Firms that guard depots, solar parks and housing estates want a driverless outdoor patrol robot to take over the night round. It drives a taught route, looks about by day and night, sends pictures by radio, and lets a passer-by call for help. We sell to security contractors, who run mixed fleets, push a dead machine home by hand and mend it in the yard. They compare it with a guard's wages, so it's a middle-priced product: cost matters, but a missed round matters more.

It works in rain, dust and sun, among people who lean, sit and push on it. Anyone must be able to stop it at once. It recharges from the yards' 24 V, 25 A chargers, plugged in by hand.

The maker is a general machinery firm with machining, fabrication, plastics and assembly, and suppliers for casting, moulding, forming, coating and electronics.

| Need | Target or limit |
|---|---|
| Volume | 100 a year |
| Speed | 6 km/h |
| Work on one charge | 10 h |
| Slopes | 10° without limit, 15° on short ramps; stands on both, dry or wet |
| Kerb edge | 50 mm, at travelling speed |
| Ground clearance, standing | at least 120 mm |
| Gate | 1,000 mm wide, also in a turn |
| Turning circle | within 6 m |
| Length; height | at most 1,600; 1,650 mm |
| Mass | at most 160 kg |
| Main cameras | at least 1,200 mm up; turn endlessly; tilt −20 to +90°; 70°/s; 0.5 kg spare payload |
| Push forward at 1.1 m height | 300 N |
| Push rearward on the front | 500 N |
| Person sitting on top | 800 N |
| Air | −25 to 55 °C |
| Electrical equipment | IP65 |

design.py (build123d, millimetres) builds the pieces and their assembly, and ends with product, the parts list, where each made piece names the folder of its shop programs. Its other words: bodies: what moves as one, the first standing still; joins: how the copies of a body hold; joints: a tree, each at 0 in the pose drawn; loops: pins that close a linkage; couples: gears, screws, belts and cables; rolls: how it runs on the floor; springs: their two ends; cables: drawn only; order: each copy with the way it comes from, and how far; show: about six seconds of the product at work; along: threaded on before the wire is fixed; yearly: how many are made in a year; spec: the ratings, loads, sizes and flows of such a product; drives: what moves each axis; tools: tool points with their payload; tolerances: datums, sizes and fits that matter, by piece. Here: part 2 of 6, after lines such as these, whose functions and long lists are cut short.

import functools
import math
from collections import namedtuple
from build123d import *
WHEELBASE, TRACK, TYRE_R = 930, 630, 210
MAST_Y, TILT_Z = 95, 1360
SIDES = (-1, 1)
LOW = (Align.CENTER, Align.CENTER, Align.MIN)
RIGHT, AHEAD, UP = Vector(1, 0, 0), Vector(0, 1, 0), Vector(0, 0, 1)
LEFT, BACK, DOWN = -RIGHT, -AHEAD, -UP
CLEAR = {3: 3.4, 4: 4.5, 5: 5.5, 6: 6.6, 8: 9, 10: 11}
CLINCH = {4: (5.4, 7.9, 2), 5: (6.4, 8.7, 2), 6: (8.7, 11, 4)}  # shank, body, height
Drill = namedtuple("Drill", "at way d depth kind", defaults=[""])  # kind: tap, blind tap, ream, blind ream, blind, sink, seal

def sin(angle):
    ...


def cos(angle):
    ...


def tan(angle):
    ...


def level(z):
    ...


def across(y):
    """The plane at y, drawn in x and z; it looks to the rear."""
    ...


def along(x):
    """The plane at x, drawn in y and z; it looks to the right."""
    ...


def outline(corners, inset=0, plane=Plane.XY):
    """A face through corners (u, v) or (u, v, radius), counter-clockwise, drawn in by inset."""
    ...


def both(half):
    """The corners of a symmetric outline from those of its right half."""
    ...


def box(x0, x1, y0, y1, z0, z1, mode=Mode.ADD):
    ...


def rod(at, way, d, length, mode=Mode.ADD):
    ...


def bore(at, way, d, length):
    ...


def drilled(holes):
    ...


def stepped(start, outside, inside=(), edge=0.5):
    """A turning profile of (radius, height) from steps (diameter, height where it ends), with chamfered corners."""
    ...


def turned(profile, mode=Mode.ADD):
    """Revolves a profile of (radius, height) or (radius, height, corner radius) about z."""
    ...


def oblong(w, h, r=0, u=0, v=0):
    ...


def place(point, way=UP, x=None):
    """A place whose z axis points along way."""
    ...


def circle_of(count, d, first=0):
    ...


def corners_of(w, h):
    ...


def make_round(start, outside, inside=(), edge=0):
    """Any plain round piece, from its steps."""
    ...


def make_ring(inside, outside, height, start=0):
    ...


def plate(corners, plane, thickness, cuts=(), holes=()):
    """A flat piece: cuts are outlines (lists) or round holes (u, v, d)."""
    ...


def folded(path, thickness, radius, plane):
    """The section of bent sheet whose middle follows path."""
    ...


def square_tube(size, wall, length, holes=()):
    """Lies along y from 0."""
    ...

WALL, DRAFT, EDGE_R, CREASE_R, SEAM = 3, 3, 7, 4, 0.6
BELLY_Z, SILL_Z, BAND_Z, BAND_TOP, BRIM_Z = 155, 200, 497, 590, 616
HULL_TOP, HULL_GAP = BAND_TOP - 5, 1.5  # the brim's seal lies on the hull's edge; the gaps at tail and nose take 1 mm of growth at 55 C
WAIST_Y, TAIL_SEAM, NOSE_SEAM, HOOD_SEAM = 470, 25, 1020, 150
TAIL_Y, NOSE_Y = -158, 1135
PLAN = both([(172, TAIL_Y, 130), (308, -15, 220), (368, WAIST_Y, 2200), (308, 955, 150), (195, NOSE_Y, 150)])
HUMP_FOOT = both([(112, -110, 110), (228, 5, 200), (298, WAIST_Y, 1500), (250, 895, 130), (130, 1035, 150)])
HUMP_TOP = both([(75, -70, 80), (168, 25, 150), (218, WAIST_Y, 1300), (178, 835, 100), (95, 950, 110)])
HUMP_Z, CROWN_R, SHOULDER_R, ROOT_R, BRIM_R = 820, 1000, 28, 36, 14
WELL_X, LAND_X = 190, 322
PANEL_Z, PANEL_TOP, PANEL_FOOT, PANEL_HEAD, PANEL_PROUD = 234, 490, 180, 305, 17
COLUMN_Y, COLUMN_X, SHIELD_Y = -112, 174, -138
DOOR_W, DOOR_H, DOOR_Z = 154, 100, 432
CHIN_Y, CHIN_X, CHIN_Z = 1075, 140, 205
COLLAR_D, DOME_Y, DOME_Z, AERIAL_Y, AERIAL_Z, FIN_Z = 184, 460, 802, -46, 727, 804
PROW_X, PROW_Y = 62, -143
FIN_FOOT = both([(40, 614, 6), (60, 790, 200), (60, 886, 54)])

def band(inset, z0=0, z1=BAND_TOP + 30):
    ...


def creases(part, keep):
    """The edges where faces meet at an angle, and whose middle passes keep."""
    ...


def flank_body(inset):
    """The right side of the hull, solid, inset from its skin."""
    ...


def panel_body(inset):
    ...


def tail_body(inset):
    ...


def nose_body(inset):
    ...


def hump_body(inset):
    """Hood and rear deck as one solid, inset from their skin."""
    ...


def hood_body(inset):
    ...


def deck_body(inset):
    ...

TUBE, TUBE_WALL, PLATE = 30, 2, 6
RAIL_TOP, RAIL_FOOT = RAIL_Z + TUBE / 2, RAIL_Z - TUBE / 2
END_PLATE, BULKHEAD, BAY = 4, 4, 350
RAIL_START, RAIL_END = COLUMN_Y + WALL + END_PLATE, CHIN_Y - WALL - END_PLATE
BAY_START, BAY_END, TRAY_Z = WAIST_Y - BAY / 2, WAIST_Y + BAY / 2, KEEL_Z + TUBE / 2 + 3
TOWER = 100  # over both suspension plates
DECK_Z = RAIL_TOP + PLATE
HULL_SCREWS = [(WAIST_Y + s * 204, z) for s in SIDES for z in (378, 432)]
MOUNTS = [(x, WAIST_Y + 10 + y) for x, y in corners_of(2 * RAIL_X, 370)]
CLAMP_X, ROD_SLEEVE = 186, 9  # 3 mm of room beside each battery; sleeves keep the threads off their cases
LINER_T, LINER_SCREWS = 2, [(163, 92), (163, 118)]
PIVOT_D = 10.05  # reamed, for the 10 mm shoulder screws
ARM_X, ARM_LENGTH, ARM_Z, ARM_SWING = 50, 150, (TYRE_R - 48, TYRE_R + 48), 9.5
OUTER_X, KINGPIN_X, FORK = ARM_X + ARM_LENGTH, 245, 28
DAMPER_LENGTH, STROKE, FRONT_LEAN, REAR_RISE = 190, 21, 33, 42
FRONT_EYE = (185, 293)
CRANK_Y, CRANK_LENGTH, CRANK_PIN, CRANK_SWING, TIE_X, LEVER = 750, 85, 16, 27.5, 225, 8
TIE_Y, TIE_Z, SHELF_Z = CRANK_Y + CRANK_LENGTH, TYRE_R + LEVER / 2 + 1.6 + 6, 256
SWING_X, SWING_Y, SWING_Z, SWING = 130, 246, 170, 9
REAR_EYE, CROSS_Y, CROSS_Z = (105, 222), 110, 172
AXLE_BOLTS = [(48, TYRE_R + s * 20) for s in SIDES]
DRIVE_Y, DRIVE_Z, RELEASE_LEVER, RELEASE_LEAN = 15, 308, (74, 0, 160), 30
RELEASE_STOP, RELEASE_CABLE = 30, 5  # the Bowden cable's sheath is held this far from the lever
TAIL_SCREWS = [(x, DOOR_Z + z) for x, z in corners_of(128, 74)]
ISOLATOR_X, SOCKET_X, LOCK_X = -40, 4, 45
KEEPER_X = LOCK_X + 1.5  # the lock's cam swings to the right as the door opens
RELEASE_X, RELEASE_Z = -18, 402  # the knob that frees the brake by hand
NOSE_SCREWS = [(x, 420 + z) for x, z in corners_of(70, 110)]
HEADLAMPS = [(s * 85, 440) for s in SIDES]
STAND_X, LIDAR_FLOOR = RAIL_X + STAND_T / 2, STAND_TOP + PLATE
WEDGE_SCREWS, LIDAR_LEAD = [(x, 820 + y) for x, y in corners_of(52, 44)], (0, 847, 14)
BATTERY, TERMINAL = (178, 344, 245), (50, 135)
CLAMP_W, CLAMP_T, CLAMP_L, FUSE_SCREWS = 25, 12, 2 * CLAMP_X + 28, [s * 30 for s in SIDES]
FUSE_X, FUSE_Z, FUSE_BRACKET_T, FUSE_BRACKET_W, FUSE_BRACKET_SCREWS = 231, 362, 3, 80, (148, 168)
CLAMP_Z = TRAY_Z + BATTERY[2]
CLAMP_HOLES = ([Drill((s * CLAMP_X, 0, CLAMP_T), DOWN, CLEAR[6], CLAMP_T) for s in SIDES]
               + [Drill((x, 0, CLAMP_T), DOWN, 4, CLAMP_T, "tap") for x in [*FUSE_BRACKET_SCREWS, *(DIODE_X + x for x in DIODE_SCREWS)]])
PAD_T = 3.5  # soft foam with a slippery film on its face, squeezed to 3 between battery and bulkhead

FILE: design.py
SADDLE_CABLES = {"return": (-67.5, 505, 8), "charging return": (-40, 500, 5), "supply": (-14, 500, 8), "charging": (-27, 500, 5), "battery data": (-53, 505, 3)}  # x, z, diameter


def make_battery_clamp():
    return plate(oblong(CLAMP_L, CLAMP_W), Plane.XY, CLAMP_T, holes=CLAMP_HOLES)


def make_fuse_bracket():
    x, z = FUSE_X - FUSE_BRACKET_T / 2, CLAMP_Z + CLAMP_T + FUSE_BRACKET_T / 2
    with BuildPart() as p:
        extrude(folded([(FUSE_BRACKET_SCREWS[0] - 10, z), (x, z), (x, FUSE_Z - 24)], FUSE_BRACKET_T, FUSE_BRACKET_T, across(WAIST_Y)), FUSE_BRACKET_W / 2, both=True)
        for u, d in [(CLAMP_X, 18), *((u, CLEAR[4]) for u in FUSE_BRACKET_SCREWS)]:
            bore((u, WAIST_Y, CLAMP_Z + CLAMP_T), UP, d, FUSE_BRACKET_T)
        for v in FUSE_SCREWS:
            bore((FUSE_X, WAIST_Y + v, FUSE_Z), LEFT, CLINCH[4][0], FUSE_BRACKET_T)
    return p.part


def make_terminal_boot():
    with BuildPart() as p:
        turned(stepped(0, [(24, 17)], [(17.3, 14), (0, 17)], 1))  # stretched by 4% over its terminal
        box(0, 13, -7.5, 7.5, 0, 14, Mode.SUBTRACT)
    return p.part


def make_cable_saddle():
    """Carries the battery cables clear of the rear bulkhead's edge."""
    return plate(oblong(100, 50, 6, -35, RAIL_FOOT + 5), across(BAY_START - BULKHEAD), 5, list(SADDLE_CABLES.values()))


def make_battery():
    with BuildPart() as p:
        extrude(outline(oblong(*BATTERY[:2], 8)), BATTERY[2])
        for s in SIDES:
            rod((-TERMINAL[0], s * TERMINAL[1], BATTERY[2]), UP, 18, 14)
            box(-BATTERY[0] / 2 - 30, 0, s * 35, s * 135, 185, 205)  # a handle to pull it out by
            box(-BATTERY[0] / 2 - 24, -BATTERY[0] / 2, s * 42, s * 128, 185, 205, Mode.SUBTRACT)
    return p.part


def make_battery_pad():
    return plate(oblong(280, 40, 5), Plane.XY, PAD_T)


def make_flanged_unit(width, length, height, screws):
    with BuildPart() as p:
        extrude(outline(oblong(width, length, 3)), 5)
        extrude(outline(oblong(2 * screws[1] - 14, length, 3)), height)
        for x in screws:
            bore((x, 0, 0), UP, CLEAR[4], 5)
    return p.part


# ---------------------------------------------------------------- suspension and steering
SLEEVE_D, LONG_SLEEVE, SHORT_SLEEVE, KNUCKLE = 22, TOWER - 2 * PLATE - 2.4, FORK - 2.4, 30
KNUCKLE_H, EAR_GAP, EAR = 43.6, 46, 12
SHORT_PROFILE = stepped(-SHORT_SLEEVE / 2, [(SLEEVE_D, SHORT_SLEEVE / 2)], [(12, SHORT_SLEEVE / 2)])
LONG_PROFILE = stepped(-LONG_SLEEVE / 2, [(SLEEVE_D, LONG_SLEEVE / 2)], [(12, LONG_SLEEVE / 2)])
FLOAT_SLEEVE = SHORT_SLEEVE - 4  # the left fork locates the swing arm; in the right one it has 2 mm of room each way
FLOAT_PROFILE = stepped(-FLOAT_SLEEVE / 2, [(SLEEVE_D, FLOAT_SLEEVE / 2)], [(12, FLOAT_SLEEVE / 2)])
SHORT_REAM, LONG_REAM, FLOAT_REAM = ([Drill((0, 0, length / 2), DOWN, 12, length, "ream")] for length in (SHORT_SLEEVE, LONG_SLEEVE, FLOAT_SLEEVE))
SPACER_LENGTH = (TOWER - 2 * PLATE - FORK) / 2
SPACER_PROFILE = stepped(0, [(16, SPACER_LENGTH)], [(10.2, SPACER_LENGTH)])


def lathe_piece(profile, holes=()):
    with BuildPart() as p:
        turned(profile)
        drilled(holes)
    return p.part


def make_short_sleeve():
    return lathe_piece(SHORT_PROFILE)


def make_floating_sleeve():
    return lathe_piece(FLOAT_PROFILE)


def make_long_sleeve():
    return lathe_piece(LONG_PROFILE)


def make_damper_spacer():
    return lathe_piece(SPACER_PROFILE)


def make_wishbone():
    """The web between the two sleeves; x runs from the inner pivot."""
    x0, x1 = SLEEVE_D / 2, ARM_LENGTH - SLEEVE_D / 2
    shape = [(x0, -37), (x0 + 14, -37, 10), (x1 - 22, -10, 30), (x1, -10), (x1, 10), (x1 - 22, 10, 30), (x0 + 14, 37, 10), (x0, 37)]
    return plate(shape, level(-2.5), 5, [[(x0 + 14, -22, 6), (x1 - 38, 0, 4), (x0 + 14, 22, 6)]])


WEB_X, EAR_X = OUTER_X + 13, KINGPIN_X + 14
UPRIGHT = [(OUTER_X - 13, ARM_Z[0] - 13, 12), (WEB_X + 10, ARM_Z[0] - 13, 8), (WEB_X + 10, TYRE_R - EAR_GAP / 2 - EAR, 6.5), (EAR_X, TYRE_R - EAR_GAP / 2 - EAR),
           (EAR_X, TYRE_R - EAR_GAP / 2), (WEB_X + 8, TYRE_R - EAR_GAP / 2, 6.5), (WEB_X + 8, TYRE_R + EAR_GAP / 2, 6.5), (EAR_X, TYRE_R + EAR_GAP / 2),
           (EAR_X, TYRE_R + EAR_GAP / 2 + EAR), (WEB_X + 10, TYRE_R + EAR_GAP / 2 + EAR, 6.5), (WEB_X + 10, 270, 10), (FRONT_EYE[0] + 9, FRONT_EYE[1] + 13, 10),
           (FRONT_EYE[0] - 13, FRONT_EYE[1] + 13, 12), (FRONT_EYE[0] - 13, FRONT_EYE[1] - 10, 12), (OUTER_X - 13, ARM_Z[1], 20)]
UPRIGHT_W = FORK + 2 * PLATE
UPRIGHT_HOLES = [Drill((x, -UPRIGHT_W / 2, z), AHEAD, PIVOT_D, UPRIGHT_W, "ream") for x, z in [(OUTER_X, ARM_Z[0]), (OUTER_X, ARM_Z[1]), FRONT_EYE]]
KINGPIN_HOLES = [Drill((KINGPIN_X, 0, TYRE_R + EAR_GAP / 2 + EAR), DOWN, PIVOT_D, EAR_GAP + 2 * EAR, "ream")]


def make_upright():
    with BuildPart() as p:
        extrude(outline(UPRIGHT, plane=across(0)), UPRIGHT_W / 2, both=True)
        box(0, WEB_X, -FORK / 2, FORK / 2, 0, 400, Mode.SUBTRACT)
        drilled(UPRIGHT_HOLES + KINGPIN_HOLES)
    return p.part


KNUCKLE_HOLES = [Drill((0, 0, KNUCKLE_H / 2), DOWN, 12, KNUCKLE_H, "ream")]


def make_knuckle():
    with BuildPart() as p:
        Box(KNUCKLE, KNUCKLE, KNUCKLE_H)
        drilled(KNUCKLE_HOLES)
    return p.part


def make_steering_arm():
    x, y = TIE_X - KINGPIN_X, TIE_Y - WHEELBASE
    shape = [(x - 13, y - 12, 10), (x + 9, y - 12, 9), (x + 12, y + 30, 40), (10, -KNUCKLE / 2 - 12, 10), (10, -KNUCKLE / 2), (-11, -KNUCKLE / 2), (-11, -KNUCKLE / 2 - 18, 20), (x - 10, y + 26, 40)]
    return plate(shape, level(-LEVER / 2), LEVER, [(x, y, 8.3)])


# hubs: z runs outward from the hub's inner face
HUB_X, HUB_LENGTH, RIM_SEAT, WHEEL_PCD = 272, 48, 58, 80
HUB_SEAT = 46.96  # R7 for a 6204 bearing, whose outer ring turns with the aluminium hub
STUB_START, STUB_THREAD = KINGPIN_X + KNUCKLE / 2 - HUB_X, 25
STUB_PROFILE = stepped(STUB_START, [(26, 0), (19.98, HUB_LENGTH - 0.5), (16, HUB_LENGTH + 27)], edge=0.8)
FRONT_HUB_PROFILE = stepped(0, [(58, RIM_SEAT - 12), (100, RIM_SEAT), (54, RIM_SEAT + 4)], [(HUB_SEAT, 14), (41, HUB_LENGTH - 14), (HUB_SEAT, RIM_SEAT + 4)])
REAR_HUB_PROFILE = stepped(0, [(40, RIM_SEAT - 20), (58, RIM_SEAT - 12), (100, RIM_SEAT), (54, RIM_SEAT + 4)], [(20, HUB_LENGTH), (44, RIM_SEAT + 4)])
HUB_HOLES = [Drill((x, y, RIM_SEAT), DOWN, 10, 12, "tap") for x, y in circle_of(4, WHEEL_PCD, 45)]
HUB_SPACER_PROFILE = stepped(0, [(26, HUB_LENGTH - 28)], [(20.3, HUB_LENGTH - 28)], 0.3)
HUB_KEY, HUB_KEY_TOP = 6, 12.8  # DIN 6885 for a 20 mm shaft


def make_stub_axle():
    return lathe_piece(STUB_PROFILE)


def make_front_hub():
    return lathe_piece(FRONT_HUB_PROFILE, HUB_HOLES)


def make_hub_bearing(outer):
    """A ring of a 6204-2RS. Balls and seals are drawn with the outer ring, and the balls run in the inner ring's groove"""
    with BuildPart() as p:
        add(make_ring(*((28.7, 47) if outer else (20, 28.6)), 14))
        with Locations((0, 0, 7)):
            Torus(17, 3.96 if outer else 4, mode=Mode.ADD if outer else Mode.SUBTRACT)
    return p.part


def make_hub_spacer():
    return lathe_piece(HUB_SPACER_PROFILE)


def make_rear_hub():
    with BuildPart() as p:
        turned(REAR_HUB_PROFILE)
        box(0, HUB_KEY_TOP, -HUB_KEY / 2, HUB_KEY / 2, -1, HUB_LENGTH + 1, Mode.SUBTRACT)
        drilled(HUB_HOLES)
    return p.part


CRANK_HUB, CRANK_H, CRANK_KEY, CRANK_KEY_TOP = 36, 22, 5, 9.3  # DIN 6885 for a 14 mm shaft
CRANK = both([(CRANK_HUB / 2, -CRANK_HUB / 2, CRANK_HUB / 2), (CRANK_HUB / 2, 40, 30), (CRANK_PIN + 12, CRANK_LENGTH - 14, 20), (CRANK_PIN + 12, CRANK_LENGTH + 12, 11)])
CRANK_HOLES = [Drill((s * CRANK_PIN, CRANK_LENGTH, LEVER), DOWN, 8.1, LEVER) for s in SIDES] + [Drill((0, 0, CRANK_H), DOWN, 14, CRANK_H, "ream")]


def make_steering_crank():
    with BuildPart() as p:
        extrude(outline(CRANK), LEVER)
        Cylinder(CRANK_HUB / 2, CRANK_H, align=LOW)
        box(0, CRANK_KEY_TOP, -CRANK_KEY / 2, CRANK_KEY / 2, -1, CRANK_H + 1, Mode.SUBTRACT)
        drilled(CRANK_HOLES)
    return p.part


TIE_D, TIE_LENGTH = 14, TIE_X - CRANK_PIN - 2 * 26
TIE_HOLES = [Drill((0, 0, s * TIE_LENGTH / 2), DOWN * s, 8, 20, "blind tap") for s in SIDES]


def make_tie_rod():
    return lathe_piece(stepped(-TIE_LENGTH / 2, [(TIE_D, TIE_LENGTH / 2)], edge=0), TIE_HOLES)


def make_steering_gear_motor():
    """z = 0 is its face; the shaft points down."""
    with BuildPart() as p:
        turned(stepped(-4, [(36, 0), (62, 72), (58, 180), (44, 204)], [(17.2, 20), (0, 204)], 1))
        for x, y in circle_of(4, 52, 45):
            bore((x, y, 0), UP, 5, 10)
    return p.part


def make_steering_shaft():
    low = TYRE_R - LEVER / 2 - SHELF_Z
    with BuildPart() as p:
        turned(stepped(low + 0.5, [(13.98, low + CRANK_H), (17, 19.5)]))
        box(0, CRANK_KEY_TOP - 0.3, -CRANK_KEY / 2 + 0.01, CRANK_KEY / 2 - 0.01, low + 2, low + CRANK_H - 2)  # its key
        bore((0, 0, low), UP, 5, 14)
    return p.part


SPRING_SEAT, SPRING_D, SPRING_LENGTH, PISTON = 30, 50, 120, (104, 112)
SPRINGS = {"front": (5, 7, 150), "rear": (6, 8, 146)}  # wire, coils, free length
BUMP_STOP, BUMP_STOP_Z = (10, 28, 30), SPRING_SEAT + 5  # bore, diameter, length; on the rod inside the spring, it takes the last 10 of the stroke


def damper_eye(z):
    rod((0, 0.2 - FORK / 2, z), AHEAD, 20, FORK - 0.4)
    bore((0, -FORK, z), AHEAD, 10.04, 2 * FORK)


def make_damper_rod():
    with BuildPart() as p:
        turned(stepped(6, [(14, SPRING_SEAT - 4), (SPRING_D + 2, SPRING_SEAT), (37, BUMP_STOP_Z), (10, PISTON[0]), (21.9, PISTON[1])]))
        damper_eye(0)
    return p.part


def make_damper_body():
    seat, low, high = SPRING_SEAT + SPRING_LENGTH, PISTON[0] - STROKE, PISTON[1] + STROKE
    with BuildPart() as p:
        turned(stepped(low - 7, [(28, seat - 20), (36, seat + 10), (24, seat + 22), (14, DAMPER_LENGTH - 6)], [(10.08, low), (22, high), (0, DAMPER_LENGTH - 6)]))
        damper_eye(DAMPER_LENGTH)
    return p.part


def make_front_spring():
    return make_ring(SPRING_D - 2 * SPRINGS["front"][0], SPRING_D, SPRING_LENGTH)


def make_rear_spring():
    return make_ring(SPRING_D - 2 * SPRINGS["rear"][0], SPRING_D, SPRING_LENGTH)


CROSS_LENGTH = 2 * (SWING_X + FORK / 2 + PLATE + 6)


def make_trailing_arm():
    shape = [(30, 172, 8), (CROSS_Y - 25, CROSS_Z - 25, 20), (CROSS_Y + 25, CROSS_Z - 25, 60), (SWING_Y + 18, SWING_Z - 17, 16), (SWING_Y + 18, SWING_Z + 17, 16),
             (CROSS_Y + 25, CROSS_Z + 26, 60), (80, CROSS_Z + 26, 12), (62, TYRE_R + 34, 8), (30, TYRE_R + 34, 8)]
    cuts = [(SWING_Y, SWING_Z, SLEEVE_D + 0.3), oblong(TUBE + 0.4, TUBE + 0.4, 0, CROSS_Y, CROSS_Z), *[(y, z, CLEAR[10]) for y, z in AXLE_BOLTS]]
    return plate(shape, along(-PLATE / 2), PLATE, cuts)


def make_cross_tube():
    return square_tube(TUBE, TUBE_WALL, CROSS_LENGTH)


def make_damper_lug():
    (y, z), foot = REAR_EYE, CROSS_Z + TUBE / 2
    return plate([(CROSS_Y - 15, foot), (CROSS_Y + 15, foot), (y + 14, z + 14, 13), (y - 14, z + 14, 13)], along(-PLATE / 2), PLATE, [(y, z, PIVOT_D)])


CASE_X = (35, 95)


def make_transaxle_case():
    """Gear case with the differential, axle tubes and their flanges."""
    with BuildPart() as p:
        extrude(outline([(-62, TYRE_R - 62, 52), (62, TYRE_R - 62, 52), (DRIVE_Y + 53, DRIVE_Z + 54, 46), (DRIVE_Y - 53, DRIVE_Z + 54, 46)], plane=along(CASE_X[0])), CASE_X[1] - CASE_X[0], RIGHT)
        fillet(p.edges().group_by(Axis.X)[-1], 10)
        rod((8 - HUB_X, 0, TYRE_R), RIGHT, 40, 2 * HUB_X - 16)
        for s in SIDES:
            extrude(outline(oblong(90, 68, 14, 18, TYRE_R), plane=along(s * (SWING_X + PLATE / 2))), 10, RIGHT * s)
            rod((s * (HUB_X - 34), 0, TYRE_R), RIGHT * s, 54, 26)
            bore((s * 120, 0, TYRE_R), RIGHT * s, 25.1, HUB_X)
            for y, z in AXLE_BOLTS:
                bore((s * 125, y, z), RIGHT * s, CLEAR[10], 30)
    return p.part


def make_drive_brake():
    """On the motor's tail, with the lever of its hand release and the stop for the cable's sheath."""
    reach, _, z = RELEASE_LEVER
    stop = z - RELEASE_STOP
    with BuildPart() as p:
        turned(stepped(150, [(70, 158), (86, 190)], edge=2))
        box(40, reach + 6, -6, 6, z, z + 6)
        extrude(folded([(30, 153), (57, 153), (57, stop + 2), (reach + 6, stop + 2)], 4, 3, Plane.XZ), 6, both=True)
        bore((reach, 0, stop), UP, RELEASE_CABLE, 4)
    return p.part


def make_half_shaft():
    with BuildPart() as p:
        turned(stepped(120.5 - HUB_X, [(25, 0), (19.98, HUB_LENGTH - 0.5), (16, HUB_LENGTH + 27)]))
        box(0, HUB_KEY_TOP - 0.3, -HUB_KEY / 2 + 0.01, HUB_KEY / 2 - 0.01, 5, HUB_LENGTH - 5)  # its key
    return p.part


# ---------------------------------------------------------------- wheels: z runs outward from the middle of the tyre
BEAD_R, RIM_R, RIM_W, SPOKES, TREAD_PITCHES = 101.5, 116, 73, 8, 38
RIM_FACE = HUB_X + RIM_SEAT - TRACK / 2
TREAD_ROWS = [[(202, -11), (TYRE_R, -10.5), (TYRE_R, 10.5), (202, 11)], [(202, 14), (209.6, 14.5), (207.5, 34.5), (199, 35)],
              [(198, 38), (207, 38.5), (202, 56.5), (193, 55)], [(192, 57.5), (200.5, 60), (192, 72), (174, 80), (171, 76)]]


def make_tyre():
    skin = [(BEAD_R, 60), (BEAD_R, 68), (RIM_R, 68), (142, 83, 50), (170, 78.5), (186, 69.5), (194.5, 57), (201, 36.5), (204, 12.5)]
    lining = [(198, 16, 140), (184, 68, 28), (140, 75, 44), (RIM_R, 60)]
    with BuildPart() as p:
        turned([(c[0], -c[1], *c[2:]) for c in skin] + skin[::-1] + lining[::-1] + [(c[0], -c[1], *c[2:]) for c in lining])
        blocks = []
        for k, row in enumerate(TREAD_ROWS):
            for s in SIDES if k else (1,):
                block = Solid.revolve(outline([(r, s * z) for r, z in row][::s], plane=Plane.XZ), 0.82 * 360 / TREAD_PITCHES, Axis.Z)
                blocks += [block.rotate(Axis.Z, (n + k / 2 + 0.1) * 360 / TREAD_PITCHES) for n in range(TREAD_PITCHES)]
        add(blocks)
    return p.part


def make_rim():
    barrel_in = BEAD_R - 5
    with BuildPart() as p:
        turned([(barrel_in, -RIM_W), (RIM_R, -RIM_W), (RIM_R, -68), (BEAD_R, -68), (BEAD_R, 68), (RIM_R, 68), (RIM_R, RIM_W), (barrel_in + 5, RIM_W), (barrel_in - 1, 66),
                (barrel_in - 3, 46), (84, 43), (84, 36), (barrel_in, 30)])
        turned([(27.1, RIM_FACE), (52, RIM_FACE), (52, RIM_FACE + 10), (27.1, RIM_FACE + 10)])
        for k in range(SPOKES):
            turn = Rot(0, 0, (k + 0.5) * 360 / SPOKES)
            spoke = Solid.extrude(outline([(28, RIM_FACE + 2), (55, RIM_FACE + 2), (90, 35), (90, 44), (60, 41), (28, 33)], plane=across(-9)), AHEAD * 18)
            add(turn * (spoke & Solid.extrude(outline([(27, -3), (70, -3, 12), (91, -9), (91, 9), (70, 3, 12), (27, 3)]), UP * 60)))
            bore((turn * Pos(109, 0, RIM_W - 2)).position, UP, 5, 3)
            with BuildSketch(level(RIM_W)):
                SlotArc(CenterArc((0, 0), 109, k * 360 / SPOKES - 14, 28, mode=Mode.PRIVATE), 5)
            extrude(amount=-2, mode=Mode.SUBTRACT)
        for x, y in circle_of(4, WHEEL_PCD, 45):
            bore((x, y, RIM_FACE), UP, CLEAR[10], 10)
    return p.part


def make_hub_cap():
    with BuildPart() as p:
        turned([(24, RIM_FACE + 5), (27.1, RIM_FACE + 5), (27.1, 34), (24, 40, 4), (12, 40), (12, 38), (22, 38), (24, 34)])
    return p.part


# ---------------------------------------------------------------- body shells and their fittings
BAND_MID = 547
SIDE_ANGLE = math.degrees(math.atan2(PLAN[2][0] - PLAN[1][0], PLAN[2][1] - PLAN[1][1]))
LAMPS = {"chevron": (622, 116, 30), "red": (292, 140, 46)}  # y, length, height
HATCH = oblong(300, 124, 20, WAIST_Y, 362)  # for the fuses and a look at the batteries
PEGS = [(WAIST_Y + y, 362 + z) for y, z in corners_of(240, 172)]
LEGS, LEG_Z, LEG = [WAIST_Y + s * 245 for s in SIDES], 455, (20, 30)
SONAR_PITCH, SONAR_D, SONAR_CASE = 20, 17, oblong(48, 26)


def side_sonars(side):
    """Where the twin ultrasonic sensors look out of the band."""
    return [place((side * (PLAN[2][0] - 362 * tan(SIDE_ANGLE)), WAIST_Y + s * 362, BAND_MID), (side * cos(SIDE_ANGLE), s * sin(SIDE_ANGLE), 0),
                  (-side * s * sin(SIDE_ANGLE), cos(SIDE_ANGLE), 0)) for s in SIDES]


TAIL_SONAR = place((0, SHIELD_Y, 322), BACK, RIGHT)
NOSE_SONAR_X, POD_Z, POD_TOE, POD_RISE, POD_LEAD_X = 72, 280, 30, 29, 62  # the low pair stands in pods on the chin, turned toward the wheel tracks
PODS, POD_FACE = [place((s * NOSE_SONAR_X, CHIN_Y, POD_Z), AHEAD, RIGHT * s) for s in SIDES], Pos(0, 0, POD_RISE) * Rot(0, POD_TOE, 0)
NOSE_SONARS = [place((s * NOSE_SONAR_X, NOSE_Y, BAND_MID), AHEAD, RIGHT) for s in SIDES] + [at * POD_FACE for at in PODS]


def sonar_holes(places):
    return [Drill((at * Pos(s * SONAR_PITCH / 2, 0, 0)).position, -at.z_axis.direction, SONAR_D + 0.5, WALL) for at in places for s in SIDES]


def flank_holes(side):
    """The front screws have wide holes, in which the side slides as it warms."""
    land = [(y, z, CLEAR[6] if y < WAIST_Y else 9) for y, z in HULL_SCREWS] + [(y, LEG_Z, CLEAR[6]) for y in LEGS] + [(y, z, 12) for y, z in PEGS]
    return sonar_holes(side_sonars(side)) + [Drill((side * LAND_X, y, z), LEFT * side, d, WALL) for y, z, d in land]


def lamp_window(kind, gap=0):
    y, length, height = LAMPS[kind]
    return oblong(length + 2 * gap, height + 2 * gap, 0.4 * height + gap, y, BAND_MID)


def shell(body, limits):
    add(body(0))
    add(body(WALL), mode=Mode.SUBTRACT)
    box(*limits, Mode.INTERSECT)


@functools.cache
def make_right_hull_side():
    with BuildPart() as p:
        shell(flank_body, (WELL_X, 400, TAIL_SEAM, NOSE_SEAM, 0, HULL_TOP))
        for cut in (HATCH, lamp_window("chevron", 0.3), lamp_window("red", 0.3)):
            extrude(outline(cut, plane=along(300)), 100, RIGHT, mode=Mode.SUBTRACT)
        drilled(flank_holes(1))
    return p.part


def make_left_hull_side():
    with BuildPart() as p:
        add(mirror(make_right_hull_side(), Plane.YZ, mode=Mode.PRIVATE))
    return p.part


@functools.cache
def make_right_well_liner():
    """Closes the rear wheel well above the axle; it hangs under the mast deck, so that the hull side comes off past the tyre."""
    x, z, low, shoulder = WELL_X - 0.5 - LINER_T / 2, RAIL_TOP - LINER_T / 2, 285, BAND_Z - 13
    tab = LINER_SCREWS[0][1] - 12, LINER_SCREWS[1][1] + 12
    face = [(NOTCH_Y - 10, low, 20), (238, low, 6), (tab[1] + 6, BAND_Z), (tab[1], BAND_Z), (tab[1], RAIL_TOP), (tab[0], RAIL_TOP), (tab[0], BAND_Z),
            (TAIL_SEAM + 6, BAND_Z), (TAIL_SEAM + 6, shoulder), (NOTCH_Y - 10, shoulder, 10)]
    with BuildPart() as p:
        extrude(folded([(x, low), (x, z), (LINER_SCREWS[0][0] - 12, z)], LINER_T, LINER_T, across(NOTCH_Y - 10)), 400, AHEAD)
        extrude(outline(face, plane=along(0)), WELL_X, RIGHT, mode=Mode.INTERSECT)
        for u, v in LINER_SCREWS:
            bore((u, v, RAIL_TOP), DOWN, CLEAR[5], LINER_T)
    return p.part


def make_left_well_liner():
    with BuildPart() as p:
        add(mirror(make_right_well_liner(), Plane.YZ, mode=Mode.PRIVATE))
    return p.part


def tongue(seam):
    """Bonded inside tail or nose, it laps the seam and backs the end of the hull side."""
    with BuildPart() as p:
        box(200, 400, seam - 22, seam + 22, BAND_MID - 32, BAND_MID + 32)
        add(band(WALL + 0.1), mode=Mode.INTERSECT)
        add(band(2 * WALL + 0.1), mode=Mode.SUBTRACT)
    return p.part


def make_tail_tongue():
    return tongue(TAIL_SEAM)


def make_nose_tongue():
    return tongue(NOSE_SEAM)


# A ledge is bonded inside the hull's top edge and a landing inside the brim; the seal is squeezed between the two all round
LEDGE_T, LEDGE_IN, BRIM_SEAL = 5, 13, (10, 8)
LEDGE_Z, LANDING_Z = HULL_TOP - LEDGE_T, BAND_TOP + SEAM


def strip(insets, z, height, y0, y1, x0=-400):
    """A flat strip that follows the plan between two insets."""
    with BuildPart() as p:
        add(band(insets[0], z, z + height))
        add(band(insets[1]), mode=Mode.SUBTRACT)
        box(x0, 400, y0, y1, 0, BRIM_Z, Mode.INTERSECT)
    return p.part


def ledge(y0, y1, x0=-400):
    return strip((WALL + 0.1, LEDGE_IN), LEDGE_Z, LEDGE_T, y0, y1, x0)


def landing(y0, y1, x0=-400):
    return strip((0.15, LEDGE_IN), LANDING_Z, LEDGE_T, y0, y1, x0)


def make_side_ledge():
    return ledge(TAIL_SEAM, NOSE_SEAM, 0)


def make_tail_ledge():
    return ledge(TAIL_Y, TAIL_SEAM - HULL_GAP)


def make_nose_ledge():
    return ledge(NOSE_SEAM + HULL_GAP, NOSE_Y)


def make_hood_landing():
    return landing(HOOD_SEAM + SEAM, NOSE_Y, SEAM)


def make_deck_landing():
    return landing(TAIL_Y, HOOD_SEAM)


def make_brim_seal(y0, y1):
    """The black strip under the brim, at its free height; it is squeezed by 30%."""
    return strip((1, 1 + BRIM_SEAL[0]), LANDING_Z - BRIM_SEAL[1], BRIM_SEAL[1], y0, y1)


def make_seam_tape():
    """Stuck under the deck's edge, it laps under the hood and closes round the collar."""
    with BuildPart() as p:
        box(-305, 305, HOOD_SEAM - 15, HOOD_SEAM + 15, BAND_TOP, HUMP_Z)
        rod((0, MAST_Y, BAND_TOP), UP, COLLAR_D + 28, HUMP_Z - BAND_TOP)
        bore((0, MAST_Y, BAND_TOP), UP, COLLAR_D, HUMP_Z - BAND_TOP)
        add(hump_body(WALL), mode=Mode.INTERSECT)
        add(Pos(0, 0, -3) * hump_body(WALL), mode=Mode.SUBTRACT)
    return p.part


GRIP_W, GRIP_X = 70, 362  # the finger notch in the panel's lower rim


def make_side_panel(edge=0.2):
    with BuildPart() as p:
        shell(panel_body, (316, 400, 0, WHEELBASE, 0, BAND_TOP))
        add(band(-SEAM), mode=Mode.SUBTRACT)
        if edge:
            chamfer(max(creases(p.part, lambda m: m.Z < PANEL_Z + 2 and abs(m.Y - WAIST_Y) < PANEL_FOOT - 30), key=lambda e: e.center().Z), edge)  # runs on round the inner rim
            box(316, GRIP_X, WAIST_Y - GRIP_W / 2, WAIST_Y + GRIP_W / 2, PANEL_Z - 10, PANEL_Z + 20, Mode.SUBTRACT)
    return p.part


def make_panel_peg():
    """Bonded inside the side panel, here the upper front right one."""
    y, z = PEGS[3]
    with BuildPart() as p:
        with Locations(place((0, y, z), RIGHT)):
            add(lathe_piece([(0, LAND_X - 12), (2.5, LAND_X - 12), (4.45, LAND_X - 7), (4, LAND_X - 4.5), (4, LAND_X + 2), (7, LAND_X + 2), (7, 350), (12, 356), (12, 370), (0, 370)]))
        add(band(WALL - PANEL_PROUD + 0.1), mode=Mode.INTERSECT)
    return p.part


def lens(kind):
    """Fills its window in the right side, with a flange that is bonded inside."""
    y, length, height = LAMPS[kind]
    with BuildPart() as p:
        extrude(outline(lamp_window(kind, 6), plane=along(328)), 40, RIGHT)
        add(band(WALL + 0.15), mode=Mode.INTERSECT)
        with BuildPart():
            extrude(outline(lamp_window(kind), plane=along(328)), 40, RIGHT)
            add(band(-1.5), mode=Mode.INTERSECT)
        box(320, 332, y - 40.2, y + 40.2, BAND_MID - 8.2, BAND_MID + 8.2, Mode.SUBTRACT)
        if kind == "chevron":
            with BuildPart(mode=Mode.SUBTRACT):
                for k in range(5):
                    tip = y - 28 + 19 * k
                    extrude(outline([(tip - 12, BAND_MID - 12), (tip - 8, BAND_MID - 12), (tip + 4, BAND_MID), (tip - 8, BAND_MID + 12), (tip - 12, BAND_MID + 12), (tip, BAND_MID)], plane=along(335)), 30, RIGHT)
                add(band(0), mode=Mode.SUBTRACT)
    return p.part


def make_chevron_lens():
    return lens("chevron")


def make_red_lens():
    return lens("red")


def make_sonar():
    with BuildPart() as p:
        extrude(outline(SONAR_CASE, plane=level(-WALL - 0.1)), 15.9, DOWN)
        for s in SIDES:
            rod((s * SONAR_PITCH / 2, 0, -WALL - 1), UP, SONAR_D, WALL + 1)
    return p.part


def make_sonar_pod():
    """Bonded on the chin, which lies at z = 0."""
    face = Plane(POD_FACE)
    with BuildPart() as p:
        extrude(outline(SONAR_CASE, -WALL - 0.3, face), 2 * POD_RISE, -face.z_dir)
        extrude(outline(SONAR_CASE, -0.3, face.offset(-WALL)), 2 * POD_RISE, -face.z_dir, mode=Mode.SUBTRACT)
        split(bisect_by=level(0.1))
        drilled(sonar_holes([POD_FACE]))
    return p.part


DISPLAY, DISPLAY_Z, STOP_Z, BAND_PORT_X = (140, 76), 542, 236, 92
RISER_D, RISER_H = 46, 19
BOOT_SEAT, BOOT_L, BOOT_LEAD = 8, 36, 17  # the boot over the stop button's contacts
DISPLAY_CUT = oblong(124, 58, 4, v=DISPLAY_Z)
NOTCH_Y, NOTCH_Z, NOTCH_R = -74, 425, 66
TAIL_HOLES = (sonar_holes([TAIL_SONAR]) + [Drill((0, COLUMN_Y, STOP_Z), AHEAD, RISER_D + 0.4, WALL)] + [Drill((s * BAND_PORT_X, TAIL_Y, DISPLAY_Z), AHEAD, 12.5, WALL) for s in SIDES]
              + [Drill((x, COLUMN_Y, z), AHEAD, CLEAR[5], WALL) for x, z in TAIL_SCREWS] + [Drill((x, COLUMN_Y, DOOR_Z), AHEAD, d, WALL) for x, d in ((ISOLATOR_X, 36), (SOCKET_X, 36), (KEEPER_X, 21))]
              + [Drill((RELEASE_X, COLUMN_Y, RELEASE_Z), AHEAD, 24, WALL)])
NOSE_HOLES = (sonar_holes(NOSE_SONARS[:2]) + [Drill((0, NOSE_Y, BAND_MID), BACK, 32.2, WALL)] + [Drill((x, CHIN_Y, z), BACK, CLEAR[5], WALL) for x, z in NOSE_SCREWS]
              + [Drill((x, CHIN_Y, z), BACK, 22.5, WALL) for x, z in HEADLAMPS] + [Drill((s * POD_LEAD_X, CHIN_Y, POD_Z), BACK, SONAR_D + 0.5, WALL) for s in SIDES])

def make_tail():
    with BuildPart() as p:
        shell(tail_body, (-400, 400, -300, TAIL_SEAM - HULL_GAP, 0, HULL_TOP))
        extrude(outline([(NOTCH_Y, 100), (100, 100), (100, NOTCH_Z), (NOTCH_Y, NOTCH_Z, NOTCH_R)], plane=along(-200)), 400, RIGHT, mode=Mode.SUBTRACT)
        chamfer(creases(p.part, lambda m: NOTCH_Y - 0.1 < m.Y < TAIL_SEAM - HULL_GAP - 0.4 and m.Z < NOTCH_Z + 0.1), 0.4)
        extrude(outline(DISPLAY_CUT, plane=across(TAIL_Y - 1)), WALL + 2, AHEAD, mode=Mode.SUBTRACT)
        drilled(TAIL_HOLES)
    return p.part


def make_nose():
    with BuildPart() as p:
        shell(nose_body, (-400, 400, NOSE_SEAM + HULL_GAP, 1300, 0, HULL_TOP))
        drilled(NOSE_HOLES)
    return p.part


DOOR, DOOR_T, DOOR_OPEN = oblong(DOOR_W - 1, DOOR_H - 1, 8, v=DOOR_Z), 4, 97
HINGE_R, HINGE_HALF, HINGE_PIN = 3.5, 34, (3, 86)
HINGE_X, HINGE_Y = HINGE_R - (DOOR_W - 1) / 2, SHIELD_Y + HINGE_R
LOCK_D, LOCK_L, CAM_L = 16, 22, 15


def make_service_door():
    with BuildPart() as p:
        extrude(outline(DOOR, plane=across(SHIELD_Y)), DOOR_T, AHEAD)
        box(-DOOR_W, HINGE_X + HINGE_R + 0.5, SHIELD_Y, COLUMN_Y, 0, BAND_TOP, Mode.SUBTRACT)
        box(HINGE_X, 0, SHIELD_Y, SHIELD_Y + DOOR_T, DOOR_Z - HINGE_HALF, DOOR_Z + HINGE_HALF)
        rod((HINGE_X, HINGE_Y, DOOR_Z - HINGE_HALF), UP, 2 * HINGE_R, 2 * HINGE_HALF)
        bore((HINGE_X, HINGE_Y, DOOR_Z - HINGE_HALF), UP, HINGE_PIN[0] + 0.3, 2 * HINGE_HALF)
        rod((LOCK_X, SHIELD_Y, DOOR_Z), AHEAD, 28, COLUMN_Y - SHIELD_Y - 0.1)
        bore((LOCK_X, SHIELD_Y, DOOR_Z), AHEAD, LOCK_D + 0.2, 30)
    return p.part


def make_door_hinge():
    """Bonded into the left end of the door's recess; its square corners stop the open door."""
    x0, x1, floor = HINGE_X - HINGE_R, HINGE_X + HINGE_R, COLUMN_Y - 0.1
    lug = [(x0, SHIELD_Y), (x1, SHIELD_Y, HINGE_R), (x1, HINGE_Y + 10), (x0, HINGE_Y + 10)]
    with BuildPart() as p:
        for s in SIDES:
            extrude(outline(lug, plane=level(DOOR_Z + s * (HINGE_HALF + 0.3))), DOOR_H / 2, UP * s)
        box(x0, x0 + 4, HINGE_Y + 6, floor, 0, BAND_TOP)
        box(x0, x0 + 16, floor - 3, floor, DOOR_Z - 27, DOOR_Z + 27)
        extrude(outline(DOOR, plane=across(SHIELD_Y)), 30, AHEAD, mode=Mode.INTERSECT)
        bore((HINGE_X, HINGE_Y, DOOR_Z - HINGE_PIN[1] / 2), UP, HINGE_PIN[0] + 0.1, DOOR_H)
    return p.part


def make_stop_riser():
    """Carries the stop button; a blow on it passes through the flange into the tail."""
    with BuildPart() as p:
        turned(stepped(0.1, [(RISER_D + 6, 2)], [(RISER_D - 2, 2)], 0))
        box(-30, 30, 19, 30, 0, 2, Mode.SUBTRACT)  # clear of the shield
        turned(stepped(-WALL - BOOT_SEAT, [(RISER_D, RISER_H)], [(43.4, 0.5), (41, RISER_H - WALL), (22.4, RISER_H)], 0.8))
    return p.part


def make_stop_boot():
    """Stretched over the riser's inner end; z = 0 is its mouth."""
    with BuildPart() as p:
        turned(stepped(-BOOT_L, [(RISER_D + 4, 0)], [(0, 2 - BOOT_L), (RISER_D - 0.8, 0)], 1))
        rod((0, RISER_D / 2 + 1, -BOOT_LEAD), AHEAD, 9, 6)
        bore((0, 0, -BOOT_LEAD), AHEAD, 4, RISER_D)
    return p.part


def make_door_lock():
    return make_round(-LOCK_L, [(LOCK_D, 0), (21, 4)], [(6.1, -6), (12.1, 4)], 0.5)


def make_lock_cam():
    """The key's plug, with the cross bar that turns behind the tail plate."""
    behind = SHIELD_Y - RAIL_START - 0.2
    with BuildPart() as p:
        turned(stepped(behind - 3, [(6, -5.9), (12, 4)]))
        box(-2, 2, -CAM_L / 2, CAM_L / 2, behind - 3, behind)
        box(-1, 1, -4, 4, 0, 4, Mode.SUBTRACT)
    return p.part


def make_display_bezel():
    with BuildPart() as p:
        extrude(outline(oblong(*DISPLAY, 4)), 4)
        extrude(outline(oblong(123, 57, 4)), -26)
        box(-33, 33, -21, 21, 2, 4, Mode.SUBTRACT)
    return p.part


FIN_TOP_Z, LIDAR_Y, LIDAR_Z, LIDAR_TIP, LIDAR_D, LIDAR_H = 940, 826, 864, 10, 103, 72
FIN_TOP = both([(40, 746, 6), (60, 820, 80), (60, 908, 54)])
LIDAR_AT = Pos(0, LIDAR_Y, LIDAR_Z) * Rot(-LIDAR_TIP, 0, 0) * Pos(0, 0, -LIDAR_H / 2)
FIN_SLOPE = Vector(0, FIN_TOP[0][1] - FIN_FOOT[0][1], FIN_TOP_Z - FIN_Z)
FIN_BACK = Plane(Vector(0, FIN_FOOT[0][1], FIN_Z) + FIN_SLOPE / 2, x_dir=RIGHT, z_dir=RIGHT.cross(FIN_SLOPE))
FIN_COVER, FIN_COVER_SCREWS = (72, 178), [(s * 29, v * 62) for v in (-1, 0, 1) for s in SIDES]
FIN_SCREWS = [(s * x, y) for s in SIDES for x, y in ((34, 665), (48, 752))]
# A rib inside each back corner carries the roof past the slot's end, so that a hand may lean on it
FIN_RIB_X, FIN_RIB_START, FIN_RIB, FIN_SLOT_R = 23, 15, (40, 120, 22), 5
WEDGE_Y, WEDGE_D, FIN_HOLE, CUSHION_T = LIDAR_Y - 11, 122, 110, 6  # the hood lifts off over the lidar, along the fin's lean
WEDGE_TOP = FIN_Z - WALL - 4  # its foam cushion is squeezed by a third
LIDAR_PEGS = [(s * 36, 0) for s in SIDES]
GRILLE, GRILLE_Z, GRILLE_PITCH = [(812, 652, 4), (960, 652, 4), (895, 746, 4), (742, 746, 4)], (664, 736), 6
VENTS = [((225, 818, 703), (0.93, 0.1, 0.36)), ((217, 872, 695), (0.84, 0.37, 0.39))]  # behind the grilles: place, and the way out
HOOD_STOP_Z, HOOD_FALL = 730, (HUMP_FOOT[4][1] - HUMP_TOP[4][1]) / (HUMP_Z - BRIM_Z)  # the stop button on the hood's flat front
HOOD_STOP = place((0, HUMP_FOOT[4][1] - HOOD_FALL * (HOOD_STOP_Z - BRIM_Z), HOOD_STOP_Z), Vector(0, 1, HOOD_FALL).normalized(), RIGHT)
HOOD_HOLES = ([Drill((x, y, FIN_Z), DOWN, CLEAR[4], WALL) for x, y in FIN_SCREWS] + [Drill((0, DOME_Y, DOME_Z), DOWN, 16.5, WALL)]
              + [Drill(HOOD_STOP.position, -HOOD_STOP.z_axis.direction, 22.5, WALL)]
              + [Drill((s * x, y, z), -Vector(s * u, v, w).normalized(), 48, WALL + 5) for s in SIDES for (x, y, z), (u, v, w) in VENTS])
PROW_AT = Pos(0, PROW_Y, BRIM_Z) * Rot(-DRAFT, 0, 0) * place((0, 0, 0), BACK, RIGHT)  # x right, y up the prow's face
CALL_V, INTERCOM_V, TALK_U = 80, 28, 28
DECK_HOLES = [Drill((0, AERIAL_Y, AERIAL_Z), DOWN, 16.5, WALL)] + [Drill((PROW_AT * Pos(u, v, 0)).position, -PROW_AT.z_axis.direction, d, WALL)
                                                                    for u, v, d in ((0, CALL_V, 22.5), (0, INTERCOM_V, 12.5), (-TALK_U, INTERCOM_V, 12.5))]
MAST_CUT = COLLAR_D + 2
STUD_D, STUD_PITCH = 15.88, 2.31  # 5/8-11 UNC, as on survey antennas


def make_hood():
    with BuildPart() as p:
        shell(hood_body, (-400, 400, HOOD_SEAM + SEAM, 1300, BAND_TOP + SEAM, 900))
        bore((0, MAST_Y, 700), UP, MAST_CUT, 100)
        bore((0, WEDGE_Y, FIN_Z - 10), UP, FIN_HOLE, 20)
        drilled(HOOD_HOLES)
    return p.part


def make_rear_deck():
    with BuildPart() as p:
        shell(deck_body, (-400, 400, -300, HOOD_SEAM, BAND_TOP + SEAM, 900))
        bore((0, MAST_Y, 700), UP, MAST_CUT, 100)
        drilled(DECK_HOLES)
    return p.part


LEG_FOOT, POST_D, POST_TOP = LEG_Z - 15, 18, BRIM_Z - WALL - 0.1
LEG_HOLES = [Drill((LEG[0] / 2, 0, LEG_Z), LEFT, 7, LEG[0])]
POST_HOLES = [Drill((0, 0, DECK_Z), UP, 7, 16, "blind")]


def make_hood_leg():
    with BuildPart() as p:
        box(-LEG[0] / 2, LEG[0] / 2, -LEG[1] / 2, LEG[1] / 2, LEG_FOOT, POST_TOP)
        drilled(LEG_HOLES)
    return p.part


def make_deck_post():
    return lathe_piece(stepped(DECK_Z, [(POST_D, POST_TOP)], edge=0), POST_HOLES)


@functools.cache
def make_right_hood_insert():
    with BuildPart() as p:
        extrude(outline(GRILLE, plane=along(135)), 200, RIGHT)
        (y0, z0, _), (y1, _, _), _, (y2, z1, _) = GRILLE
        for z in range(*GRILLE_Z, GRILLE_PITCH):
            start = y0 + (y2 - y0) * (z - z0) / (z1 - z0)
            for k in range(3):
                box(135, 335, start + 10 + 44 * k, start + 50 + 44 * k, z, z + GRILLE_PITCH / 2, Mode.SUBTRACT)
        for inset, mode in ((-2.8, Mode.INTERSECT), (-0.1, Mode.SUBTRACT)):
            loft([outline(HUMP_FOOT, inset * 1.07, level(BRIM_Z)), outline(HUMP_TOP, inset * 1.07, level(HUMP_Z))], ruled=True, mode=mode)
    return p.part


def make_left_hood_insert():
    with BuildPart() as p:
        add(mirror(make_right_hood_insert(), Plane.YZ, mode=Mode.PRIVATE))
    return p.part


def make_fin():
    with BuildPart() as p:
        loft([outline(FIN_FOOT, plane=level(FIN_Z)), outline(FIN_TOP, plane=level(FIN_TOP_Z))], ruled=True)
        fillet(p.edges().group_by(Axis.Z)[-1], 2)
        with BuildPart(mode=Mode.SUBTRACT):
            loft([outline(FIN_FOOT, WALL + 0.5, level(FIN_Z)), outline(FIN_TOP, WALL + 0.5, level(FIN_TOP_Z))], ruled=True)
            box(-80, 80, 600, 950, FIN_TOP_Z - WALL, FIN_TOP_Z, Mode.SUBTRACT)
            for x, y in FIN_SCREWS:
                box(x - math.copysign(6, x), math.copysign(70, x), y - 6, y + 6, FIN_Z, FIN_Z + 14, Mode.SUBTRACT)
            for x, y in FIN_COVER_SCREWS:
                with Locations(FIN_BACK.location * Pos(x + math.copysign(10, x), y, -5)):
                    Box(30, 10, 10, mode=Mode.SUBTRACT)
            for s in SIDES:
                with Locations(FIN_BACK.location * Pos(s * (FIN_RIB_X + FIN_RIB[0] / 2), FIN_RIB_START)):
                    Box(*FIN_RIB, align=(Align.CENTER, Align.MIN, Align.MAX), mode=Mode.SUBTRACT)
        extrude(LIDAR_AT * outline(oblong(200, 46, FIN_SLOT_R, 5, LIDAR_H / 2), plane=along(0)), 70, both=True, mode=Mode.SUBTRACT)
        extrude(outline(oblong(44, 140, 6), plane=FIN_BACK), 6, both=True, mode=Mode.SUBTRACT)
        for x, y in FIN_COVER_SCREWS:
            bore(FIN_BACK.from_local_coords((x, y, 1)), -FIN_BACK.z_dir, 2.3, 12)
        for x, y in FIN_SCREWS:
            bore((x, y, FIN_Z), UP, 3.3, 14)
        for s in SIDES:
            box(s * 8, s * 20, LIDAR_Y, 950, FIN_Z, FIN_Z + 3, Mode.SUBTRACT)  # rain runs out here
    return p.part


def make_fin_cover():
    return plate(oblong(*FIN_COVER, 4), Plane.XY, 1, [(x, y, 3.2) for x, y in FIN_COVER_SCREWS])


def make_lidar_wedge():
    with BuildPart() as p:
        rod((0, WEDGE_Y, WEDGE_TOP), DOWN, WEDGE_D, 4)
        rod((0, LIDAR_Y - 6, LIDAR_FLOOR), UP, 90, 70)
        with BuildPart(mode=Mode.SUBTRACT):  # hollow, but for four pillars and a rib under the lidar's screw
            rod((0, LIDAR_Y - 6, LIDAR_FLOOR), UP, 83, 70)
            for x, y in WEDGE_SCREWS:
                bore((x, y, LIDAR_FLOOR), UP, 11, 70)
            with Locations(LIDAR_AT * Pos(0, 0, -5)):
                Box(200, 200, 60, align=LOW, mode=Mode.SUBTRACT)
                Box(200, 26, 6, mode=Mode.SUBTRACT)
        bore((*LIDAR_LEAD[:2], LIDAR_FLOOR), UP, LIDAR_LEAD[2], 80)
        with Locations(LIDAR_AT):
            Box(200, 200, 60, align=LOW, mode=Mode.SUBTRACT)
            Cylinder(CLEAR[6] / 2, 80, mode=Mode.SUBTRACT)
        for x, y in WEDGE_SCREWS:
            bore((x, y, LIDAR_FLOOR), UP, 3.3, 16)
        for x, y in LIDAR_PEGS:
            rod((LIDAR_AT * Pos(x, y, -1)).position, LIDAR_AT.z_axis.direction, 3.7, 5)
    return p.part


def make_hood_cushion():
    """Seals the hole round the lidar's wedge, and bears the crown of the hood."""
    return plate(oblong(WEDGE_D, WEDGE_D, WEDGE_D / 2), Plane.XY, CUSHION_T, [(0, 0, 102)])


ANTENNA_T = 3


def make_antenna_plate():
    """Spreads a pull on the radio antenna over the whole top of the prow."""
    return plate(oblong(100, 96, 10, v=-16), Plane.XY, ANTENNA_T, [(0, 0, 16.5)])


def make_call_bezel():
    """About the foot of the prow's face: y up, z outward."""
    with BuildPart() as p:
        extrude(outline(oblong(116, 100, 4, v=53), plane=level(0.2)), 19.8)
        chamfer(p.edges().group_by(Axis.Z)[-1], 1.5)
        extrude(outline(oblong(84, 44, 3, v=INTERCOM_V), plane=level(4)), 16, mode=Mode.SUBTRACT)
        bore((0, CALL_V, 3), UP, 40, 20)
        bore((0, CALL_V, 0), UP, 22.5, 4)
        for u in (0, -TALK_U):
            bore((u, INTERCOM_V, 0), UP, 12.5, 5)
    return p.part


DOME_GASKET, DOME_GAP = 2, 1.7  # squeezed by 15%


def make_dome():
    with BuildPart() as p:
        turned([(0, -22), (STUD_D / 2, -22), (STUD_D / 2, 0), (74, 0), (77.5, 4), (77.5, 9, 2), (42, 32, 110), (0, 32)])
    return p.part


def make_aerial():
    with BuildPart() as p:
        turned([(0, 9), (40, 9), (40, 260), (42, 260), (42, 292, 5), (0, 292)])
    return p.part


def make_aerial_base():
    with BuildPart() as p:
        turned([(0, -22), (STUD_D / 2, -22), (STUD_D / 2, 0), (48, 0), (48, 3), (42, 9), (0, 9)])
    return p.part


# ---------------------------------------------------------------- electronics box
BOX_W, BOX_L, BOX_H, BOX_T, BOX_RIM, BOX_Y = 320, 420, 116, 2, 22, WAIST_Y + 10
RIM_T, LID_T, BOX_CORNER = 4, 3, 5
BOX_Z = RAIL_TOP + 21
FLOOR_Z, SHELF_H = BOX_Z + BOX_T, 60
GASKET, LID_GAP = 3, 2  # the foam is squeezed by a third, down to the spacers
UPPER_Z = FLOOR_Z + SHELF_H + BOX_T
LID_SCREWS = [(s * (BOX_W / 2 + 13), y) for s in SIDES for y in (-170, 0, 170)] + [(x, s * (BOX_L / 2 + 13)) for s in SIDES for x in (-90, 90)]
UPPER_DECK, UPPER_DECK_Y = (298, 118), -41
PILLARS = [(x, UPPER_DECK_Y + y) for x, y in corners_of(UPPER_DECK[0] - 18, UPPER_DECK[1] - 20)]
GLAND_Z = 45
GLANDS = [(x, -1) for x in (-120, -72, -24, 24, 72, 120)] + [(x, 1) for x in (-70, 0, 70)]
# name: (x, y, width, length, height), about the middle of the box
FLOOR_UNITS = {"Drive controller": (-60, -10, 100, 150, 45), "Contactor": (35, -90, 50, 60, 50), "Fuse block": (100, -45, 50, 85, 35),
               "Converter": (75, 100, 75, 110, 35), "Steering driver": (-55, 120, 80, 55, 28)}
# The computers' sockets look forward, with 58 mm of room; those of router, contactor and fuse block look back, with 88 mm or more.
UPPER_UNITS = {"Radio router": (90, -38, 116, 80, 36), "Inertial unit": (8, -45, 40, 40, 20)}
# The computers hang under the lid: nuts on flush studs draw their cold plates against it, right under the heat sink.
COMPUTERS, COMPUTER, COLD_PLATE, COMPUTER_STUDS = {"Navigation computer": -67, "Video computer": 67}, (120, 130, 52), (156, 4), corners_of(96, 144)
JACKS = [(16 * (k % 6 - 2.5), 10 + 15 * (k // 6)) for k in range(12)]
SINK, SINK_BASE, SINK_Y, SINK_SCREWS = (180, 190, 42), 10, 85, corners_of(150, 172)
VENT_Y = -150
BOARD_AT, BOARD, BOARD_LIFT = (-70, -38), (110, 104), 8
BOARD_HOLES = corners_of(BOARD[0] - 10, BOARD[1] - 10)
PLUG_ROWS = {-45: ("left sonars", "stop", "supply", "contactor", "CAN", "brake"), -34: ("left lamps", "panel", "head", "buttons", "right lamps", "right sonars"),
             27: ("charger", "edge", "computer", "nose", "headlamps", "fan")}
PLUGS = {name: (15.6 * (k - 2.5), v) for v, row in PLUG_ROWS.items() for k, name in enumerate(row)}


def unit_holes(unit):
    w, length = unit[2:4]
    return corners_of(w - 16, length - 16) if w * length > 6000 else [(0, s * (length / 2 - 8)) for s in SIDES]


def unit_screws(units):
    return [(u[0] + x, u[1] + y) for u in units.values() for x, y in unit_holes(u)]


def make_electronics_box():
    top, t = BOX_H - RIM_T, BOX_T / 2
    with BuildPart() as p:
        for half, other, plane in ((BOX_W / 2 - t, BOX_L / 2, Plane.XZ), (BOX_L / 2 - t, BOX_W / 2, Plane.YZ)):
            extrude(folded([(-half, top), (-half, t), (half, t), (half, top)], BOX_T, BOX_T, plane), other - BOX_CORNER, both=True)
        for x, y in unit_screws(FLOOR_UNITS) + PILLARS:
            bore((x, y, 0), UP, CLEAR[4], BOX_T)
        for x, y in MOUNTS:
            bore((x, y - BOX_Y, 0), UP, CLEAR[6], BOX_T)
        for x, s in GLANDS:
            bore((x, s * (BOX_L / 2 - BOX_T), GLAND_Z), AHEAD * s, 25.2, BOX_T)
        bore((BOX_W / 2, VENT_Y, GLAND_Z), LEFT, 12.2, BOX_T)
    return p.part


def make_box_corner():
    """Welded into the notch between two walls."""
    return plate(oblong(BOX_CORNER, BOX_CORNER), Plane.XY, BOX_H - RIM_T)


LID = oblong(BOX_W + 2 * BOX_RIM, BOX_L + 2 * BOX_RIM, 20)


def make_box_rim():
    return plate(LID, Plane.XY, RIM_T, [oblong(BOX_W - 2 * BOX_T, BOX_L - 2 * BOX_T, 12), *[(x, y, CLINCH[4][0]) for x, y in LID_SCREWS]])


def make_box_lid():
    studs = [(x + u, SINK_Y + v, 4) for x in COMPUTERS.values() for u, v in COMPUTER_STUDS]
    return plate(LID, Plane.XY, LID_T, studs + [(x, y, CLEAR[4]) for x, y in LID_SCREWS + [(x, SINK_Y + y) for x, y in SINK_SCREWS]])


def make_box_gasket():
    """Lies inside the ring of screws."""
    return plate(oblong(BOX_W + 14, BOX_L + 14, 21), Plane.XY, GASKET, [oblong(BOX_W - 2, BOX_L - 2, 13)])


def make_electronics_deck():
    holes = [(x, y, CLEAR[4]) for x, y in unit_screws(UPPER_UNITS) + PILLARS] + [(BOARD_AT[0] + x, BOARD_AT[1] + y, 4.2) for x, y in BOARD_HOLES]
    return plate(oblong(*UPPER_DECK, 8, v=UPPER_DECK_Y), Plane.XY, BOX_T, holes)


def make_computer():
    """z = 0 is the face of its cold plate."""
    with BuildPart() as p:
        extrude(outline(oblong(*COMPUTER[:2], 3)), COMPUTER[2], DOWN)
        extrude(outline(oblong(COMPUTER[0], COLD_PLATE[0], 3)), COLD_PLATE[1], DOWN)
        for x, y in COMPUTER_STUDS:
            bore((x, y, 0), DOWN, CLEAR[4] + 0.3, COLD_PLATE[1])
    return p.part
